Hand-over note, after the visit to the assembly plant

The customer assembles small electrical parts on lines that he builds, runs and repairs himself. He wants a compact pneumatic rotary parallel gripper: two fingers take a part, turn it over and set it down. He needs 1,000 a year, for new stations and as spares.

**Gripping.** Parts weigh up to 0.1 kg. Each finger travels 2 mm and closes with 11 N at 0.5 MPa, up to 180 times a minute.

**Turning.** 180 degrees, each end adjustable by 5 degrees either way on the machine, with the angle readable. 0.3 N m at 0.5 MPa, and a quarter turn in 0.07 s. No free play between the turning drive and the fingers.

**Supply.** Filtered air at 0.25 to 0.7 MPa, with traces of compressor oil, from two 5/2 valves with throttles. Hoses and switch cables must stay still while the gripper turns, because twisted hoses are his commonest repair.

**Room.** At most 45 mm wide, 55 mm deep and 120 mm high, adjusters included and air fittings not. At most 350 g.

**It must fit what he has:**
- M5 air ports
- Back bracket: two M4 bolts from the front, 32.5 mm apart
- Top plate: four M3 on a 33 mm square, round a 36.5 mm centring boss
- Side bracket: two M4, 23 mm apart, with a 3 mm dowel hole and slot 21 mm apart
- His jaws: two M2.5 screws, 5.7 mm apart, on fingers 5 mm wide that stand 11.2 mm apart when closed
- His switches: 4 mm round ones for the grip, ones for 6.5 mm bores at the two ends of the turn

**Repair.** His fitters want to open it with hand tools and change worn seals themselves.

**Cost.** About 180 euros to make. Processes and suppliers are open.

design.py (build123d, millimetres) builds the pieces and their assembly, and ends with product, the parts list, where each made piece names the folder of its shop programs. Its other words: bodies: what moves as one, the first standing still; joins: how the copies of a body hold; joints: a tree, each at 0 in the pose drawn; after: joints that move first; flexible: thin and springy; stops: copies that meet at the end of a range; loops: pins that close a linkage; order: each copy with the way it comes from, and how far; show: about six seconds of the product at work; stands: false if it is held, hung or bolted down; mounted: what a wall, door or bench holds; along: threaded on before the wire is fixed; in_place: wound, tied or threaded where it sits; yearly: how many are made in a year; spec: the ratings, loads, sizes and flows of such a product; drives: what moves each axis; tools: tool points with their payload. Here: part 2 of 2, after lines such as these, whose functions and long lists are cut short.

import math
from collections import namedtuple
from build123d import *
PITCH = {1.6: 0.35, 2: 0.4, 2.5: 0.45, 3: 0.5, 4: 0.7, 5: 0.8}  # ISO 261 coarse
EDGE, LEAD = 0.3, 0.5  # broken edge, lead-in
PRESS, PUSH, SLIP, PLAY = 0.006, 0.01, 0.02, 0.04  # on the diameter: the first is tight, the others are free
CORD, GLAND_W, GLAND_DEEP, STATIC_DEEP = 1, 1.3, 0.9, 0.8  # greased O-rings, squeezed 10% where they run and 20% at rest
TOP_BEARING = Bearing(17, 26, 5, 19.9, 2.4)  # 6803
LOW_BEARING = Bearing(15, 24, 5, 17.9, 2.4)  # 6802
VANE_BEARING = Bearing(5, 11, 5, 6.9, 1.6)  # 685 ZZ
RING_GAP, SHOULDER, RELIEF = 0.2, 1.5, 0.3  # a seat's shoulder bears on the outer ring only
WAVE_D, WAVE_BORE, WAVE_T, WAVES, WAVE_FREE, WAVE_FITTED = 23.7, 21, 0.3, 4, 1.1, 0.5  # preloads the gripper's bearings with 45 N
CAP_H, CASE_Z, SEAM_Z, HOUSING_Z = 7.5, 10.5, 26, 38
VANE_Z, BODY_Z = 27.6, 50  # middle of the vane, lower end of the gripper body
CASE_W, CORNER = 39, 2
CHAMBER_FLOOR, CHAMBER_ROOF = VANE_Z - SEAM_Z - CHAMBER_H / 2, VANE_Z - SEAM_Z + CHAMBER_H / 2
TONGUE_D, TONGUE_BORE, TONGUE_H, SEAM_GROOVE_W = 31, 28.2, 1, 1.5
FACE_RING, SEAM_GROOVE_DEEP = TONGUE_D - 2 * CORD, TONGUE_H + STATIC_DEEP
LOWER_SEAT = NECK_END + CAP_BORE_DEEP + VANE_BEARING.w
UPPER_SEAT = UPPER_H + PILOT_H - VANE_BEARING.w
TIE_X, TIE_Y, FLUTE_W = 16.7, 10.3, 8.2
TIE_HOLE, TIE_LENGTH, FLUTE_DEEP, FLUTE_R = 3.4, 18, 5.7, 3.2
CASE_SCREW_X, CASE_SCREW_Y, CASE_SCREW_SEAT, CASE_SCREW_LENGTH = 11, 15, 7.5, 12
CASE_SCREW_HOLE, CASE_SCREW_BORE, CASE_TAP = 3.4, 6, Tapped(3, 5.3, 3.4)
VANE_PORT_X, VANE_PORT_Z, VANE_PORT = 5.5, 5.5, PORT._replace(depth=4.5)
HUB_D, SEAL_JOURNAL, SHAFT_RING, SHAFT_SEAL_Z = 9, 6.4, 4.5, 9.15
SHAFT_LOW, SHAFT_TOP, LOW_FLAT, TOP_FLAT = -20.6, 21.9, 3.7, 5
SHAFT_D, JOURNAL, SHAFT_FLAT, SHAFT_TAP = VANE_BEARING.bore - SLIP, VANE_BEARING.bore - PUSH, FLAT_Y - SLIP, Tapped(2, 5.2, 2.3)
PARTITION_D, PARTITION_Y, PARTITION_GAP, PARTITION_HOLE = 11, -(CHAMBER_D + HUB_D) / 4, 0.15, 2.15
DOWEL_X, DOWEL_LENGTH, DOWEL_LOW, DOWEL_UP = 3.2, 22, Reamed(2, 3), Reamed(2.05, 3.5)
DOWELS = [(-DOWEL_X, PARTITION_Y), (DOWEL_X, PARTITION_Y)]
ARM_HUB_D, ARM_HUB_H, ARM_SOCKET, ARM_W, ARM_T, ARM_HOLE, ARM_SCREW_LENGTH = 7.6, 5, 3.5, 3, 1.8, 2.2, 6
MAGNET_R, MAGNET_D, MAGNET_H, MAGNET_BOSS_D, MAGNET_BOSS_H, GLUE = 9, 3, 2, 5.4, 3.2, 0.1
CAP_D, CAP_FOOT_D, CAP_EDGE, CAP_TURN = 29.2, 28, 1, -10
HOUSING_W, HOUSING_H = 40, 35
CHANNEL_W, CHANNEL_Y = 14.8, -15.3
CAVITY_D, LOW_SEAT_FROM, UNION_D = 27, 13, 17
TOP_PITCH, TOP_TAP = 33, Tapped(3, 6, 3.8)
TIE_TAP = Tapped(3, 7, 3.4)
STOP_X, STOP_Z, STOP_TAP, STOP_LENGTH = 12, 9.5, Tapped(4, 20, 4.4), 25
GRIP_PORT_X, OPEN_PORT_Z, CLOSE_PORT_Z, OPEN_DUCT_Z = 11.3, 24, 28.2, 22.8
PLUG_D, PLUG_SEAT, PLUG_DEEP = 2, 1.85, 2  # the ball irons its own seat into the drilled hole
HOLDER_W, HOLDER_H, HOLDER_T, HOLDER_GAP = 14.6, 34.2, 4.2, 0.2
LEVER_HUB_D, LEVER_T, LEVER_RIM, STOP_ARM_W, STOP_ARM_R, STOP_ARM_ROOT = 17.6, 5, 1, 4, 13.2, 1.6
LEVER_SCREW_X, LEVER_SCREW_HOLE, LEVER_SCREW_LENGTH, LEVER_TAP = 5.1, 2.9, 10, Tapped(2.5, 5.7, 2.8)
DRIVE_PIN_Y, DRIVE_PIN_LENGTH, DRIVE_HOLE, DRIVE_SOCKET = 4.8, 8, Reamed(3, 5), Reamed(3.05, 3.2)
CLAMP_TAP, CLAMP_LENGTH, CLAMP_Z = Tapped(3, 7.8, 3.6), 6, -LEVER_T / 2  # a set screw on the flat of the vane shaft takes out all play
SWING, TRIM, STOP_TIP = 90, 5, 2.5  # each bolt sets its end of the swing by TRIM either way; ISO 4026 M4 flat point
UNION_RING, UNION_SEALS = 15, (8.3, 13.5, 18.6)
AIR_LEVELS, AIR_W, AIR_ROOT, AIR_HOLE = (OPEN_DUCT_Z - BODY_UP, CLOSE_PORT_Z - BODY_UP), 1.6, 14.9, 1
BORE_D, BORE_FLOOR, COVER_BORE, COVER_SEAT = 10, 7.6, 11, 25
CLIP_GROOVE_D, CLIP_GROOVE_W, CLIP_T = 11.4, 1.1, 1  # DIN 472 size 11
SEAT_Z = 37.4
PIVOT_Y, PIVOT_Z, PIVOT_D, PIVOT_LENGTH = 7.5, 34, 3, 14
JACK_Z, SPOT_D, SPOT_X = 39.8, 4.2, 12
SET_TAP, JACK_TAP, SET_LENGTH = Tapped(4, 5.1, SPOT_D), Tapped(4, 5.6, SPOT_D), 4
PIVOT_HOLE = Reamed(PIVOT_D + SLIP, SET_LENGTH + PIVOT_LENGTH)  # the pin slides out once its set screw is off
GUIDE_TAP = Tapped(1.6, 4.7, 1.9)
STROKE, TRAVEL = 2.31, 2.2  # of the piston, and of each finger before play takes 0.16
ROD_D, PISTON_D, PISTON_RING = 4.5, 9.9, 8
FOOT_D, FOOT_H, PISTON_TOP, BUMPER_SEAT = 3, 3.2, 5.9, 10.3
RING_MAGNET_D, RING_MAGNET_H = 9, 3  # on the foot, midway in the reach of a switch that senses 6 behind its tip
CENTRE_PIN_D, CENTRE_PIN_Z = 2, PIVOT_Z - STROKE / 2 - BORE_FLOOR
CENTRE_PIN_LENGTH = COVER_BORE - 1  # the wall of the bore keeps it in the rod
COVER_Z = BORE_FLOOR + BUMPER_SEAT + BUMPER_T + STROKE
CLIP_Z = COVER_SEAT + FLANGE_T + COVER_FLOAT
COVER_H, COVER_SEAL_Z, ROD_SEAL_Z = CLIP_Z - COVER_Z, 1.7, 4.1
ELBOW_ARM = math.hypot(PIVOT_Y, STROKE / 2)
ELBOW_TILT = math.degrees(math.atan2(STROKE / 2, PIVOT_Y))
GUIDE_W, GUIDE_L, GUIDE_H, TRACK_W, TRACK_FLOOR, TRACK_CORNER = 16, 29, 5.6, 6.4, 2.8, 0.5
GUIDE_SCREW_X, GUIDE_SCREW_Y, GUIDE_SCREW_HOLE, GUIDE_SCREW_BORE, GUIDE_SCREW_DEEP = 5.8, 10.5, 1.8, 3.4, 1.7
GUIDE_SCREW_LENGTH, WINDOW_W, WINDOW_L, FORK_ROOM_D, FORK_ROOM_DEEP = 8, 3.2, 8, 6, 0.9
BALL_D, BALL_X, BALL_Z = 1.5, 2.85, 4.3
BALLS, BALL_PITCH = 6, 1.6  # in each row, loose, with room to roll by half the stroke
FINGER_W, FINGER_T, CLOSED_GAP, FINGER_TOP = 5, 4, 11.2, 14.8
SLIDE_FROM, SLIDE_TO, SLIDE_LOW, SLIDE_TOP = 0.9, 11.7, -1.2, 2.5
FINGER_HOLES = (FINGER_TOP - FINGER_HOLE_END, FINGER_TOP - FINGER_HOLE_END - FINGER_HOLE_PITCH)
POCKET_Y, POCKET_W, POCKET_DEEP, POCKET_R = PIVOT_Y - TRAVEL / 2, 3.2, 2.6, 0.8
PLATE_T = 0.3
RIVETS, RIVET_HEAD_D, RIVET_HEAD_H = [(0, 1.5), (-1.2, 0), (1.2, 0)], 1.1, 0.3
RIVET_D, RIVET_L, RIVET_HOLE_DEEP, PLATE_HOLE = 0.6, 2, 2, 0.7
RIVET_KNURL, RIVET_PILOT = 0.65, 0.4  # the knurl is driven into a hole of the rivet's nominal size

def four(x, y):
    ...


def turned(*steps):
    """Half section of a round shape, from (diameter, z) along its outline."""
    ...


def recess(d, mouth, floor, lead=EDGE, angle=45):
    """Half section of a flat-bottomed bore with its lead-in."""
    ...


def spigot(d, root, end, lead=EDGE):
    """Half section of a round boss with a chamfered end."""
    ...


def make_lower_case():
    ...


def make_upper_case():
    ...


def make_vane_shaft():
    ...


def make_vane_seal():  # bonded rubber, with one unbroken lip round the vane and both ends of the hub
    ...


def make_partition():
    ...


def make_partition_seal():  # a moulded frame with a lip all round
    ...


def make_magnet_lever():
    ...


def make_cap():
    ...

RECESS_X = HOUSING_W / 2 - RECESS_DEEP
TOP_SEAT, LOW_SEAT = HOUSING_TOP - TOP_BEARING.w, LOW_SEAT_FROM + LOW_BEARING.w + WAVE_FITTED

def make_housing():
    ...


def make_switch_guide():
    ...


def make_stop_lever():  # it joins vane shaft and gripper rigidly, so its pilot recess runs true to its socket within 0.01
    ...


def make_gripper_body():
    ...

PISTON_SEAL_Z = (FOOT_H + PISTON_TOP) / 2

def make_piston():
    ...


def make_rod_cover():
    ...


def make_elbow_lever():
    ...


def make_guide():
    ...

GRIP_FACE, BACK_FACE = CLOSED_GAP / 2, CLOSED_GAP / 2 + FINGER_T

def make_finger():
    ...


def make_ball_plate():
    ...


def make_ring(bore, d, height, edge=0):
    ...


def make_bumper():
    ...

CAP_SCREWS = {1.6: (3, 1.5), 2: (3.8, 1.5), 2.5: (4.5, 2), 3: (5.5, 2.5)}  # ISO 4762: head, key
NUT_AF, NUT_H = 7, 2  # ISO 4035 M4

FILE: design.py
BUTTON_D, BUTTON_H, BUTTON_KEY = 4.7, 1.4, 1.5  # ISO 7380 M2.5


def make_cap_screw(d, length):
    head, key = CAP_SCREWS[d]
    with BuildPart() as screw:
        revolve(spigot(head, 0, d, d / 10), Axis.Z)
        revolve(spigot(d, 0, -length, 0.12 * d), Axis.Z)
        with BuildSketch(Plane.XY.offset(d)):
            RegularPolygon(key / 2, 6, major_radius=False)
        extrude(amount=-0.55 * d, mode=Mode.SUBTRACT)
    return screw.part


def make_button_screw(d, length):
    with BuildPart() as screw:
        Cylinder(BUTTON_D / 2, BUTTON_H, align=(Align.CENTER, Align.CENTER, Align.MIN))
        fillet(screw.edges().sort_by(Axis.Z)[-1], 0.85 * BUTTON_H)
        revolve(spigot(d, 0, -length, 0.12 * d), Axis.Z)
        with BuildSketch(Plane.XY.offset(BUTTON_H)):
            RegularPolygon(BUTTON_KEY / 2, 6, major_radius=False)
        extrude(amount=-0.7 * BUTTON_H, mode=Mode.SUBTRACT)
    return screw.part


def make_set_screw(d, length):
    with BuildPart() as screw:
        revolve(spigot(d, -length / 2, -length, 0.12 * d), Axis.Z)
        revolve(spigot(d, -length / 2, 0, 0.08 * d), Axis.Z)
        with BuildSketch():
            RegularPolygon(d / 4, 6, major_radius=False)
        extrude(amount=-min(0.4 * length, d), mode=Mode.SUBTRACT)
    return screw.part


def make_lock_nut():
    corners, bevel = NUT_AF / math.cos(math.radians(30)) + 0.1, 0.4
    with BuildPart() as nut:
        with BuildSketch():
            RegularPolygon(NUT_AF / 2, 6, major_radius=False)
        extrude(amount=NUT_H)
        revolve(turned((NUT_AF - 0.1, 0), (corners, bevel), (corners, NUT_H - bevel), (NUT_AF - 0.1, NUT_H)), Axis.Z, mode=Mode.INTERSECT)
        revolve(recess(STOP_TAP.d, NUT_H, 0, bevel), Axis.Z, mode=Mode.SUBTRACT)
    return nut.part


def make_pin(d, length):  # m6: tight in a hole reamed to its nominal size
    return make_ring(0, d + PRESS, length, d / 10)


def make_inner_ring(bearing):
    with BuildPart() as ring:
        add(make_ring(bearing.bore, bearing.ring, bearing.w))
        with Locations((0, 0, bearing.w / 2)):
            Torus((bearing.bore + bearing.d) / 4, bearing.ball / 2 + SLIP, mode=Mode.SUBTRACT)
    return ring.part


def make_outer_ring(bearing):  # balls, cage and shields are drawn as part of the outer ring
    with BuildPart() as ring:
        add(make_ring(bearing.ring + 2 * RING_GAP, bearing.d, bearing.w, EDGE))
        with Locations((0, 0, bearing.w / 2)):
            Torus((bearing.bore + bearing.d) / 4, bearing.ball / 2)
    return ring.part


def make_wave_washer():  # drawn at its free height
    radius, height, count = (WAVE_D + WAVE_BORE) / 4, (WAVE_FREE - WAVE_T) / 2, 6
    with BuildPart() as washer:
        for wave in range(2 * WAVES):
            for k in range(wave * count, (wave + 1) * count + 1):
                with BuildSketch(Plane.XZ.rotated((0, 0, 180 * k / count / WAVES))):
                    with Locations((radius, height * math.cos(math.pi * k / count))):
                        Rectangle((WAVE_D - WAVE_BORE) / 2, WAVE_T)
            loft()
    return washer.part


def make_o_ring(bore):  # drawn at its free size
    with BuildPart() as ring:
        Torus((bore + CORD) / 2, CORD / 2)
    return ring.part


def make_ball(d):
    with BuildPart() as ball:
        Sphere(d / 2)
    return ball.part


def make_rivet():  # the knurl is drawn plain
    with BuildPart() as rivet:
        Cylinder(RIVET_HEAD_D / 2, RIVET_HEAD_H, align=(Align.CENTER, Align.CENTER, Align.MIN))
        fillet(rivet.edges().sort_by(Axis.Z)[-1], 0.9 * RIVET_HEAD_H)
        revolve(spigot(RIVET_D - SLIP, 0, -RIVET_L, 0.1), Axis.Z)
        revolve(spigot(RIVET_KNURL, 0, RIVET_PILOT - RIVET_L, 0.1), Axis.Z)
    return rivet.part


def make_circlip():
    band, gap, lug, eye = 1.5, 4, 3, 1.2
    with BuildPart() as clip:
        with BuildSketch():
            Circle(CLIP_GROOVE_D / 2)
            Circle(CLIP_GROOVE_D / 2 - band, mode=Mode.SUBTRACT)
            Rectangle(CLIP_GROOVE_D, gap, align=(Align.MIN, Align.CENTER), mode=Mode.SUBTRACT)
            with PolarLocations(COVER_BORE / 2 - band, 2, -35, 140):
                Circle(lug / 2)
                Circle(eye / 2, mode=Mode.SUBTRACT)
        extrude(amount=CLIP_T)
    return clip.part


# ---- Places in the product
PISTON_Z, GUIDE_Z = BODY_Z + BORE_FLOOR, BODY_Z + SEAT_Z
RACE_Z, ARM_Z = GUIDE_Z + BALL_Z, VANE_Z + SHAFT_LOW + ARM_SOCKET
FACING_FRONT, FACING_BACK, FACING_LEFT, FACING_RIGHT, FACING_DOWN = (90, 0, 0), (90, 180, 0), (0, -90, 0), (0, 90, 0), (180, 0, 0)
SIDES = [Rot(0, 0, 180), Rot(0, 0, 0)]  # front finger, rear finger
PLATES = [side * Location((0, y, RACE_Z), turn) for side in SIDES for y, turn in ((SLIDE_FROM, FACING_FRONT), (SLIDE_TO, FACING_BACK))]
BALL_YS = [(SLIDE_FROM + SLIDE_TO) / 2 + (k - (BALLS - 1) / 2) * BALL_PITCH for k in range(BALLS)]


def at(z):
    return Location((0, 0, z))


if __name__ == "__main__":
    finger, elbow_lever, ball_plate = make_finger(), make_elbow_lever(), make_ball_plate()
    vane_outer, vane_inner = make_outer_ring(VANE_BEARING), make_inner_ring(VANE_BEARING)
    shaft_ring, union_ring, piston_ring = make_o_ring(SHAFT_RING), make_o_ring(UNION_RING), make_o_ring(PISTON_RING)
    tie_screw, case_screw = make_cap_screw(TIE_TAP.d, TIE_LENGTH), make_cap_screw(CASE_TAP.d, CASE_SCREW_LENGTH)
    lever_screw, guide_screw = make_button_screw(LEVER_TAP.d, LEVER_SCREW_LENGTH), make_cap_screw(GUIDE_TAP.d, GUIDE_SCREW_LENGTH)
    stop_bolt, lock_nut, set_screw = make_set_screw(STOP_TAP.d, STOP_LENGTH), make_lock_nut(), make_set_screw(SET_TAP.d, SET_LENGTH)
    dowel, drive_pin, lever_pin = make_pin(DOWEL_LOW.d, DOWEL_LENGTH), make_pin(DRIVE_HOLE.d, DRIVE_PIN_LENGTH), make_pin(PIVOT_D, PIVOT_LENGTH)
    ball, plug, rivet = make_ball(BALL_D), make_ball(PLUG_D), make_rivet()
    assembly = Compound(children=[
        at(HOUSING_Z) * make_housing(),  # Housing-1
        at(SEAM_Z) * make_upper_case(),  # Upper case-1
        at(SEAM_Z) * make_lower_case(),  # Lower case-1
        Rot(0, 0, CAP_TURN) * make_cap(),  # Cap-1
        Location((0, CHANNEL_Y, HOUSING_Z + HOLDER_GAP), FACING_FRONT) * make_switch_guide(),  # Switch guide-1
        *[Location((x, y, SEAM_Z), FACING_DOWN) * tie_screw for x, y in four(TIE_X, TIE_Y)],  # Tie screw
        *[Location((x, y, SEAM_Z + CASE_SCREW_SEAT)) * case_screw for x, y in four(CASE_SCREW_X, CASE_SCREW_Y)],  # Case screw
        *[Location((x, -STOP_ARM_W / 2 - STOP_LENGTH, HOUSING_Z + STOP_Z), FACING_FRONT) * stop_bolt for x in (-STOP_X, STOP_X)],  # Stop bolt
        *[Location((x, -HOUSING_W / 2, HOUSING_Z + STOP_Z), FACING_FRONT) * Rot(0, 0, 30) * lock_nut for x in (-STOP_X, STOP_X)],  # Lock nut
        *[Location((way * (RECESS_X - PLUG_D / 2), 0, BODY_Z + z)) * plug for way, z in zip((-1, 1), AIR_LEVELS)],  # Plug ball
        at(VANE_Z) * make_vane_shaft(),  # Vane shaft-1
        at(VANE_Z) * make_vane_seal(),  # Vane seal-1
        at(VANE_Z) * make_partition(),  # Partition-1
        at(VANE_Z) * Rot(0, 0, 180) * make_partition_seal(),  # Partition seal-1
        *[Location((x, y, SEAM_Z + CHAMBER_FLOOR - DOWEL_LOW.depth)) * dowel for x, y in DOWELS],  # Partition dowel
        at(SEAM_Z - TONGUE_H - STATIC_DEEP / 2) * make_o_ring(FACE_RING),  # Case O-ring-1
        *[at(VANE_Z + way * SHAFT_SEAL_Z) * shaft_ring for way in (-1, 1)],  # Shaft O-ring
        *[at(SEAM_Z + z) * vane_outer for z in (LOWER_SEAT - VANE_BEARING.w, UPPER_SEAT)],  # Vane bearing outer ring
        *[at(SEAM_Z + z) * vane_inner for z in (LOWER_SEAT - VANE_BEARING.w, UPPER_SEAT)],  # Vane bearing inner ring
        at(ARM_Z) * make_magnet_lever(),  # Magnet lever-1
        Location((0, MAGNET_R, ARM_Z - MAGNET_H)) * make_ring(0, MAGNET_D, MAGNET_H, 0.2),  # Rotation magnet-1
        Location((0, 0, ARM_Z - ARM_HUB_H), FACING_DOWN) * make_cap_screw(SHAFT_TAP.d, ARM_SCREW_LENGTH),  # Magnet lever screw-1
        at(HOUSING_Z + TOP_SEAT) * make_outer_ring(TOP_BEARING),  # Top bearing outer ring-1
        at(HOUSING_Z + TOP_SEAT) * make_inner_ring(TOP_BEARING),  # Top bearing inner ring-1
        at(HOUSING_Z + LOW_SEAT_FROM) * make_outer_ring(LOW_BEARING),  # Low bearing outer ring-1
        at(HOUSING_Z + LOW_SEAT_FROM) * make_inner_ring(LOW_BEARING),  # Low bearing inner ring-1
        at(HOUSING_Z + LOW_SEAT - WAVE_FITTED / 2) * make_wave_washer(),  # Wave washer-1
        at(BODY_Z) * make_gripper_body(),  # Gripper body-1
        *[at(BODY_Z + z) * union_ring for z in UNION_SEALS],  # Union O-ring
        at(BODY_Z) * make_stop_lever(),  # Stop lever-1
        Location((0, DRIVE_PIN_Y, BODY_Z + DRIVE_HOLE.depth - DRIVE_PIN_LENGTH)) * drive_pin,  # Stop lever dowel-1
        Location((0, -SHAFT_FLAT - CLAMP_LENGTH, BODY_Z + CLAMP_Z), FACING_FRONT) * make_set_screw(CLAMP_TAP.d, CLAMP_LENGTH),  # Shaft set screw-1
        *[Location((x, 0, BODY_Z - LEVER_T), FACING_DOWN) * lever_screw for x in (-LEVER_SCREW_X, LEVER_SCREW_X)],  # Stop lever screw
        at(PISTON_Z) * make_piston(),  # Piston-1
        at(PISTON_Z + PISTON_SEAL_Z) * piston_ring,  # Piston O-ring-1
        at(PISTON_Z + FOOT_H - RING_MAGNET_H) * make_ring(FOOT_D, RING_MAGNET_D, RING_MAGNET_H, EDGE),  # Piston magnet-1
        at(PISTON_Z + BUMPER_SEAT) * make_bumper(),  # Bumper-1
        Location((-CENTRE_PIN_LENGTH / 2, 0, PISTON_Z + CENTRE_PIN_Z), FACING_RIGHT) * make_pin(CENTRE_PIN_D, CENTRE_PIN_LENGTH),  # Centre pin-1
        at(BODY_Z + COVER_Z) * make_rod_cover(),  # Rod cover-1
        at(BODY_Z + COVER_Z + COVER_SEAL_Z) * piston_ring,  # Cover O-ring-1
        at(BODY_Z + COVER_Z + ROD_SEAL_Z) * make_o_ring(ROD_D),  # Rod O-ring-1
        at(BODY_Z + CLIP_Z) * Rot(0, 0, 90) * make_circlip(),  # Circlip-1
        *[side * Location((0, PIVOT_Y, BODY_Z + PIVOT_Z), (90, 90, 0)) * Rot(0, 0, ELBOW_TILT) * elbow_lever for side in SIDES],  # Elbow lever
        *[side * Location((SPOT_X - PIVOT_HOLE.depth, PIVOT_Y, BODY_Z + PIVOT_Z), FACING_RIGHT) * lever_pin for side in SIDES],  # Lever pin
        *[side * Location((SPOT_X, PIVOT_Y, BODY_Z + PIVOT_Z), FACING_RIGHT) * set_screw for side in SIDES],  # Set screw
        Location((-(GUIDE_W - PLAY) / 2 - SET_LENGTH, -PIVOT_Y, BODY_Z + JACK_Z), FACING_LEFT) * set_screw,  # Set screw-3
        at(GUIDE_Z) * make_guide(),  # Guide-1
        *[Location((x, y, GUIDE_Z + GUIDE_H - GUIDE_SCREW_DEEP)) * guide_screw for x, y in four(GUIDE_SCREW_X, GUIDE_SCREW_Y)],  # Guide screw
        *[side * at(RACE_Z) * finger for side in SIDES],  # Finger
        *[side * Location((x, y, RACE_Z)) * ball for side in SIDES for y in BALL_YS for x in (-BALL_X, BALL_X)],  # Guide ball
        *[place * ball_plate for place in PLATES],  # Ball plate
        *[place * Location((x, y, PLATE_T)) * rivet for place in PLATES for x, y in RIVETS],  # Plate rivet
    ])


def copies(name, first, last):
    return [f"{name}-{k}" for k in range(first, last + 1)]


def put(names, way=None, travel=0):
    step = {"put": [names] if isinstance(names, str) else names}
    return {**step, "from": way, "travel": travel} if way else step


def bolt_turn(swing):
    """Degrees that a stop bolt is backed out for that swing: the arm's corner meets its tip past square, the tip's edge meets the arm before."""
    past = math.radians(swing - SWING)
    if past > 0:
        tip = STOP_ARM_R * math.sin(past + math.asin(STOP_ARM_W / 2 / STOP_ARM_R))
    else:
        tip = (STOP_X - STOP_TIP / 2) * math.tan(past) + STOP_ARM_W / 2 / math.cos(past)
    return round(360 * (tip - STOP_ARM_W / 2) / PITCH[STOP_TAP.d])


def stop_joints(side, x):
    """A stop bolt turns once its lock nut is slackened."""
    # the ranges are those of setting; bolt and nut can also be screwed right off
    thread = {"type": "screw", "at": [x, -HOUSING_W / 2, HOUSING_Z + STOP_Z], "axis": FRONT, "pitch": PITCH[STOP_TAP.d]}
    k = 1 if x < 0 else 2
    return [{"name": f"{side} stop", "on": "housing", "moves": f"{side} stop", **thread, "range": [bolt_turn(SWING - TRIM), bolt_turn(SWING + TRIM)],
             "after": {f"{side} nut": NUT_SLACK}, "holds_by": [f"Lock nut-{k}", "Housing-1"]},
            {"name": f"{side} nut", "on": f"{side} stop", "moves": f"{side} nut", **thread, "range": [0, NUT_SLACK]}]


def made(folder, material, finish):
    return {"folder": folder, "material": material, "finish": finish}


UP, DOWN, FRONT, BACK, LEFT, RIGHT = [0, 0, 1], [0, 0, -1], [0, -1, 0], [0, 1, 0], [-1, 0, 0], [1, 0, 0]
ANODISED, GREY = "anodised aluminium", "#c6c8bd plastic"
UNHOOK = 1.95  # a lever slides so far along its fork to clear the centre pin
UNHOOK_Y, UNHOOK_Z = UNHOOK * math.cos(math.radians(ELBOW_TILT)), UNHOOK * math.sin(math.radians(ELBOW_TILT))
NUT_SLACK = 720
GRIP_Z = RACE_Z + sum(FINGER_HOLES) / 2

product = {
    "name": "Pneumatic rotary parallel gripper, size 10, 180 degrees",
    "yearly": 1000,
    "pieces": {
        "Housing": {**made("housing", "aluminium 6063-T6", ANODISED), "threads": [
            {"male": False, "d": STOP_TAP.d, "pitch": PITCH[STOP_TAP.d], "from": [x, -HOUSING_W / 2, STOP_Z], "to": [x, STOP_TAP.depth - HOUSING_W / 2, STOP_Z]} for x in (-STOP_X, STOP_X)]},
        "Upper case": made("upper_case", "aluminium 6061-T6", ANODISED),
        "Lower case": made("lower_case", "aluminium 6061-T6", ANODISED),
        "Gripper body": made("gripper_body", "aluminium 6061-T6", ANODISED),
        "Cap": made("cap", "acetal (POM)", GREY),
        "Switch guide": made("switch_guide", "PA6", GREY),
        "Vane shaft": made("vane_shaft", "stainless steel 303", "stainless steel"),
        "Vane seal": made("vane_seal", "rubber NBR", "black rubber"),
        "Partition": made("partition", "acetal (POM)", "white plastic"),
        "Partition seal": made("partition_seal", "rubber NBR", "black rubber"),
        "Magnet lever": made("magnet_lever", "ABS", GREY),
        "Stop lever": made("stop_lever", "alloy steel 42CrMo4", "blackened steel"),
        "Piston": made("piston", "stainless steel 303", "stainless steel"),
        "Rod cover": made("rod_cover", "brass C360", "brass"),
        "Bumper": made("bumper", "rubber NBR", "black rubber"),
        "Elbow lever": made("elbow_lever", "stainless steel 420", "stainless steel"),
        "Guide": made("guide", "stainless steel 420", "stainless steel"),
        "Finger": made("finger", "stainless steel 420", "stainless steel"),
        "Ball plate": made("ball_plate", "stainless steel 304", "stainless steel"),
        "Tie screw": {"bought": f"ISO4762 M3x{TIE_LENGTH}", "finish": "nickel"},
        "Case screw": {"bought": f"ISO4762 M3x{CASE_SCREW_LENGTH}"},
        "Stop lever screw": {"bought": f"ISO7380 M2.5x{LEVER_SCREW_LENGTH}"},
        "Shaft set screw": {"bought": f"ISO4026 M3x{CLAMP_LENGTH}"},
        "Magnet lever screw": {"bought": f"ISO4762 M2x{ARM_SCREW_LENGTH}"},
        "Guide screw": {"bought": f"ISO4762 M1.6x{GUIDE_SCREW_LENGTH}", "finish": "stainless steel"},
        "Stop bolt": {"bought": f"ISO4026 M4x{STOP_LENGTH}", "finish": "nickel"},
        "Lock nut": {"bought": "ISO4035 M4", "finish": "nickel"},
        "Set screw": {"bought": f"ISO4026 M4x{SET_LENGTH}", "finish": "stainless steel"},
        "Partition dowel": {"bought": f"ISO2338 2x{DOWEL_LENGTH}"},
        "Stop lever dowel": {"bought": f"ISO2338 {DRIVE_HOLE.d}x{DRIVE_PIN_LENGTH}"},
        "Centre pin": {"bought": f"hardened and ground dowel pin ISO 8734 A {CENTRE_PIN_D} m6 x {CENTRE_PIN_LENGTH}, 60 HRC", "finish": "steel", "material": "bearing steel 100Cr6", "grams": 0.25},
        "Lever pin": {"bought": f"hardened and ground dowel pin ISO 8734 A {PIVOT_D} m6 x {PIVOT_LENGTH}, 60 HRC", "finish": "steel", "material": "bearing steel 100Cr6", "grams": 0.77},
        "Plug ball": {"bought": f"BALL {PLUG_D}"},
        "Guide ball": {"bought": f"BALL {BALL_D}"},
        "Top bearing outer ring": {"bought": "BEARING 6803"},
        "Top bearing inner ring": {"bought": "BEARING 6803"},
        "Low bearing outer ring": {"bought": "BEARING 6802"},
        "Low bearing inner ring": {"bought": "BEARING 6802"},
        "Vane bearing outer ring": {"bought": "BEARING 685"},
        "Vane bearing inner ring": {"bought": "BEARING 685"},
        "Case O-ring": {"bought": f"ORING {FACE_RING}x{CORD}", "material": "rubber NBR"},
        "Shaft O-ring": {"bought": f"ORING {SHAFT_RING}x{CORD}", "material": "rubber NBR"},
        "Union O-ring": {"bought": f"ORING {UNION_RING}x{CORD}", "material": "rubber NBR"},
        "Piston O-ring": {"bought": f"ORING {PISTON_RING}x{CORD}", "material": "rubber NBR"},
        "Cover O-ring": {"bought": f"ORING {PISTON_RING}x{CORD}", "material": "rubber NBR"},
        "Rod O-ring": {"bought": f"ORING {ROD_D}x{CORD}", "material": "rubber NBR"},
        "Rotation magnet": {"bought": f"MAGNET {MAGNET_D}x{MAGNET_H}"},
        "Piston magnet": {"bought": f"NdFeB ring magnet {RING_MAGNET_D} x {FOOT_D} x {RING_MAGNET_H}", "finish": "nickel", "material": "neodymium", "grams": 1.5},
        "Circlip": {"bought": "internal circlip DIN 472 11 x 1", "finish": "blackened steel", "material": "spring steel", "grams": 0.3, "flexible": True},
        "Wave washer": {"bought": f"wave spring washer for 6802 bearings, {WAVE_D} x {WAVE_BORE} x {WAVE_T}, {WAVE_FREE} high", "finish": "blackened steel", "material": "spring steel",
                        "grams": 0.22, "flexible": True},
        "Plate rivet": {"bought": f"miniature knurled drive rivet {RIVET_D} x {RIVET_L}", "finish": "stainless steel", "material": "stainless steel 304", "grams": 0.006},
    },
    # The guide balls roll half as far as their fingers
    "bodies": {
        "housing": ["Housing-1"],
        "rotor": ["Gripper body-1", "Vane shaft-1", "Vane seal-1", *copies("Shaft O-ring", 1, 2), *copies("Vane bearing inner ring", 1, 2), "Magnet lever-1", "Rotation magnet-1", "Magnet lever screw-1",
                  "Top bearing inner ring-1", "Low bearing inner ring-1", *copies("Union O-ring", 1, 3), "Stop lever-1", "Stop lever dowel-1", "Shaft set screw-1", *copies("Stop lever screw", 1, 2),
                  "Rod cover-1", "Cover O-ring-1", "Rod O-ring-1", "Circlip-1", *copies("Lever pin", 1, 2), *copies("Set screw", 1, 3), "Guide-1", *copies("Guide screw", 1, 4)],
        "piston": ["Piston-1", "Piston O-ring-1", "Piston magnet-1", "Bumper-1", "Centre pin-1"],
        "left stop": ["Stop bolt-1"], "left nut": ["Lock nut-1"],
        "right stop": ["Stop bolt-2"], "right nut": ["Lock nut-2"],
        "front lever": ["Elbow lever-1"],
        "rear lever": ["Elbow lever-2"],
        "front finger": ["Finger-1", *copies("Ball plate", 1, 2), *copies("Plate rivet", 1, 6), *copies("Guide ball", 1, 2 * BALLS)],
        "rear finger": ["Finger-2", *copies("Ball plate", 3, 4), *copies("Plate rivet", 7, 12), *copies("Guide ball", 2 * BALLS + 1, 4 * BALLS)],
    },
    # Pressed pins are also shut in at both ends
    # Each bearing has one ring pressed and one that slides, so that no pressing force passes through its balls; both rings of the low one slide
    "joins": [
        ["Cap-1", "Lower case-1", "snap"],
        ["Switch guide-1", "Housing-1", "snap"],
        *[[name, "Housing-1", "press"] for name in copies("Plug ball", 1, 2)],
        *[[name, "Gripper body-1", "press"] for name in ("Top bearing inner ring-1", "Stop lever dowel-1")],
        *[[name, "Lower case-1", "press"] for name in copies("Partition dowel", 1, 2)],
        ["Vane bearing outer ring-1", "Lower case-1", "press"],
        ["Vane bearing outer ring-2", "Upper case-1", "press"],
        ["Vane seal-1", "Vane shaft-1", "overmould"],
        ["Rotation magnet-1", "Magnet lever-1", "glue"],
        ["Piston magnet-1", "Piston-1", "glue"],
        ["Bumper-1", "Piston-1", "glue"],
        ["Centre pin-1", "Piston-1", "glue"],
        ["Magnet lever screw-1", "Vane shaft-1", "glue"],
        ["Shaft set screw-1", "Stop lever-1", "glue"],
        *[[name, "Gripper body-1", "glue"] for name in (*copies("Stop lever screw", 1, 2), *copies("Set screw", 1, 3), *copies("Guide screw", 1, 4))],
        *[[name, "Housing-1", "glue"] for name in copies("Tie screw", 1, 4)],
        *[[name, "Lower case-1", "glue"] for name in copies("Case screw", 1, 4)],
        *[[name, "Finger-1", "press"] for name in copies("Plate rivet", 1, 6)],
        *[[name, "Finger-2", "press"] for name in copies("Plate rivet", 7, 12)],
    ],
    "joints": [
        {"name": "rotation", "type": "hinge", "on": "housing", "moves": "rotor", "at": [0, 0, HOUSING_Z + TOP_SEAT], "axis": UP, "range": [-SWING - TRIM, SWING + TRIM],
         "after": {f"{side} stop": bolt_turn(SWING + TRIM) for side in ("left", "right")}},
        *stop_joints("left", -STOP_X), *stop_joints("right", STOP_X),
        {"name": "grip", "type": "slide", "on": "rotor", "moves": "piston", "at": [0, 0, BODY_Z + COVER_Z], "axis": UP, "range": [0, STROKE]},
        {"name": "front lever", "type": "hinge", "on": "rotor", "moves": "front lever", "at": [0, -PIVOT_Y, BODY_Z + PIVOT_Z], "axis": RIGHT, "range": [0, 2 * ELBOW_TILT]},
        {"name": "rear lever", "type": "hinge", "on": "rotor", "moves": "rear lever", "at": [0, PIVOT_Y, BODY_Z + PIVOT_Z], "axis": LEFT, "range": [0, 2 * ELBOW_TILT]},
        {"name": "front finger", "type": "slide", "on": "rotor", "moves": "front finger", "at": [0, -POCKET_Y, RACE_Z], "axis": FRONT, "range": [0, TRAVEL]},
        {"name": "rear finger", "type": "slide", "on": "rotor", "moves": "rear finger", "at": [0, POCKET_Y, RACE_Z], "axis": BACK, "range": [0, TRAVEL]},
    ],
    "loops": [
        *[{"type": "slot", "between": [f"{side} lever", "piston"], "at": [0, 0, PISTON_Z + CENTRE_PIN_Z], "axis": RIGHT, "along": [0, way * PIVOT_Y / ELBOW_ARM, STROKE / 2 / ELBOW_ARM]}
          for side, way in (("front", -1), ("rear", 1))],
        *[{"type": "slot", "between": [f"{side} finger", f"{side} lever"], "at": [0, way * POCKET_Y, BODY_Z + PIVOT_Z + PIVOT_Y * TRAVEL / STROKE], "axis": RIGHT, "along": UP}
          for side, way in (("front", -1), ("rear", 1))],
    ],
    "stops": [
        {"joint": "rotation", "at": SWING + TRIM, "between": ["Stop lever-1", "Stop bolt-1"]},
        {"joint": "rotation", "at": -SWING - TRIM, "between": ["Stop lever-1", "Stop bolt-2"]},
        {"joint": "grip", "at": 0, "between": ["Piston-1", "Gripper body-1"]},
        {"joint": "grip", "at": STROKE, "between": ["Bumper-1", "Rod cover-1"]},
    ],
    # Supply: air from two outside 5/2 valves with meter-out throttles; rated at 5 bar, peak at 7 bar. The unit has no electrics: auto switches are accessories.
    # Rotation: upper case ports, orifices, vane chamber. 5 bar give 0.6 N m, of which the seals take an estimated 0.27; it starts below 2.5 bar.
    # Grip: housing ports, ducts, rotary union, cylinder. 5 bar give 31 N to close and 39 N to open, of which the seals take an estimated 3.
    "drives": [
        {"joint": "rotation", "by": ["Lower case-1", "Vane shaft-1"], "rated": 0.3, "peak": 0.42, "speed": 1280},
        {"joint": "grip", "by": ["Gripper body-1", "Piston-1"], "rated": 28, "peak": 41, "speed": 40},
    ],
    "tools": [{"on": "Guide-1", "at": [0, 0, GRIP_Z], "payload_kg": 0.1}],  # the two fingers carry the work between them
    "order": [
        {"group": "vane", "steps": [
            put("Vane shaft-1"), {"put": ["Vane seal-1"], "in_place": "poured"},  # the seal is moulded on
            put("Shaft O-ring-1", DOWN, 14), put("Shaft O-ring-2", UP, 15)]},
        {"group": "partition", "steps": [put("Partition-1"), put("Partition seal-1", LEFT, 10)]},
        {"group": "magnet lever", "steps": [put("Magnet lever-1"), put("Rotation magnet-1", UP, 5)]},
        {"group": "upper case", "steps": [put("Upper case-1"), put(["Vane bearing outer ring-2", "Vane bearing inner ring-2"], UP, 8)]},
        # each bearing centres the shaft before the lips reach that half of the chamber
        {"group": "actuator", "steps": [
            put("Lower case-1"),
            put(["Vane bearing outer ring-1", "Vane bearing inner ring-1"], DOWN, 13),
            put([*copies("Partition dowel", 1, 2), "Case O-ring-1"], UP, 15),
            put("@vane", UP, 30),
            put("@partition", UP, 32),
            put("@upper case", UP, 28),
            put(copies("Case screw", 1, 4), UP, 20),
            put("@magnet lever", DOWN, 8),
            put("Magnet lever screw-1", DOWN, 10),
            put("Cap-1", DOWN, 12)]},
        {"group": "rod cover", "steps": [put("Rod cover-1"), put("Rod O-ring-1", UP, 5), put("Cover O-ring-1", DOWN, 5)]},
        {"group": "piston", "steps": [
            put("Piston-1"), put("Piston O-ring-1", DOWN, 7), put("Piston magnet-1", DOWN, 6), put("Bumper-1", UP, 22), put("@rod cover", UP, 20),
            put("Circlip-1", UP, 12), put("Centre pin-1", LEFT, 10)]},

        {"group": "front finger", "steps": [put("Finger-1"), put("Ball plate-1", BACK, 4), put(copies("Plate rivet", 1, 3), BACK, 4)]},
        {"group": "rear finger", "steps": [put("Finger-2"), put("Ball plate-3", FRONT, 4), put(copies("Plate rivet", 7, 9), FRONT, 4)]},
        {"group": "guide", "steps": [
            put("Guide-1"),
            put("@front finger", FRONT, 16),
            *[put(copies("Guide ball", k, k + 1), FRONT, 16) for k in range(1, 2 * BALLS, 2)],
            put("Ball plate-2", FRONT, 5),
            put(copies("Plate rivet", 4, 6), FRONT, 6),
            put("@rear finger", BACK, 16),
            *[put(copies("Guide ball", k, k + 1), BACK, 16) for k in range(2 * BALLS + 1, 4 * BALLS, 2)],
            put("Ball plate-4", BACK, 5),
            put(copies("Plate rivet", 10, 12), BACK, 6)]},
        {"group": "gripper", "steps": [
            put("Gripper body-1"),
            put("Stop lever dowel-1", DOWN, 8),
            put("@piston", UP, 38),  # pliers hold the circlip shut on the way in
            {"put": ["Elbow lever-1"], "path": [[0, -UNHOOK_Y, UNHOOK_Z], [0, 0, 15]]},
            {"put": ["Elbow lever-2"], "path": [[0, UNHOOK_Y, UNHOOK_Z], [0, 0, 15]]},
            put("Lever pin-1", LEFT, 22), put("Set screw-1", LEFT, 8),
            put("Lever pin-2", RIGHT, 22), put("Set screw-2", RIGHT, 8),
            put("@guide", UP, 10),
            put(copies("Guide screw", 1, 4), UP, 14),
            put("Set screw-3", LEFT, 8),
            put(["Top bearing outer ring-1", "Top bearing inner ring-1"], DOWN, 32),
            put("Union O-ring-3", DOWN, 25), put("Union O-ring-2", DOWN, 20), put("Union O-ring-1", DOWN, 15)]},
        put("Housing-1"),
        put("Plug ball-1", LEFT, 5), put("Plug ball-2", RIGHT, 5),
        put("@gripper", UP, 35),
        put("Wave washer-1", DOWN, 22),
        put(["Low bearing outer ring-1", "Low bearing inner ring-1"], DOWN, 22),
        put("Stop lever-1", DOWN, 16),
        put(copies("Stop lever screw", 1, 2), DOWN, 20),
        put("@actuator", DOWN, 16),
        put(copies("Tie screw", 1, 4), DOWN, 46),
        put("Shaft set screw-1", FRONT, 20),
        put("Switch guide-1", FRONT, 10),
        put(copies("Stop bolt", 1, 2), FRONT, 22),
        put(copies("Lock nut", 1, 2), FRONT, 10),
    ],
    "show": [
        {"move": {"rotation": -SWING, "grip": STROKE}, "seconds": 1},
        {"move": {"grip": 0}, "seconds": 0.7},
        {"move": {"rotation": SWING}, "seconds": 1.8},
        {"move": {"grip": STROKE}, "seconds": 0.7},
        {"move": {"rotation": 0}, "seconds": 1},
        {"move": {"grip": 0}, "seconds": 0.7},
    ],
    "stands": False,
    "mounted": ["Housing-1"],
    "spec": {
        "grams": 305,
        "size": [HOUSING_W, None, RACE_Z + FINGER_TOP],
        "mates": [["Housing-1", "M5"], ["Upper case-1", "M5"], ["Housing-1", "M4"], ["Housing-1", f"holes {TOP_PITCH}"], ["Finger-1", "M2.5"]],
        "work": [{"drive": "grip", "by": "fluid", "out": "front finger", "travel": TRAVEL, "newtons": 11, "rated": 28}],
        "loads": [{"on": "Finger-1", "newtons": 28, "way": FRONT, "at": [0, -GRIP_FACE, GRIP_Z]}, {"joint": "rotation", "newton_metres": 0.84},
                  {"in": "Gripper body-1", "bar": 7}, {"in": "Lower case-1", "bar": 7}],
        "flows": [
            {"of": "air", "bar": 7, "in": [-GRIP_PORT_X, 1 - HOUSING_W / 2, HOUSING_Z + OPEN_PORT_Z], "out": [-(BORE_D + RING_MAGNET_D) / 4, 0, PISTON_Z + FOOT_H - EDGE], "bore": 0.8},
            {"of": "air", "bar": 7, "in": [GRIP_PORT_X, 1 - HOUSING_W / 2, HOUSING_Z + CLOSE_PORT_Z], "out": [(BORE_D + ROD_D) / 4, 0, BODY_Z + COVER_Z - STROKE / 2], "bore": 0.8},
            *[{"of": "air", "bar": 7, "in": [way * VANE_PORT_X, 1 - CASE_W / 2, SEAM_Z + VANE_PORT_Z], "out": [-way * PARTITION_Y, 0, VANE_Z], "bore": 1} for way in (-1, 1)],
        ],
    },
}
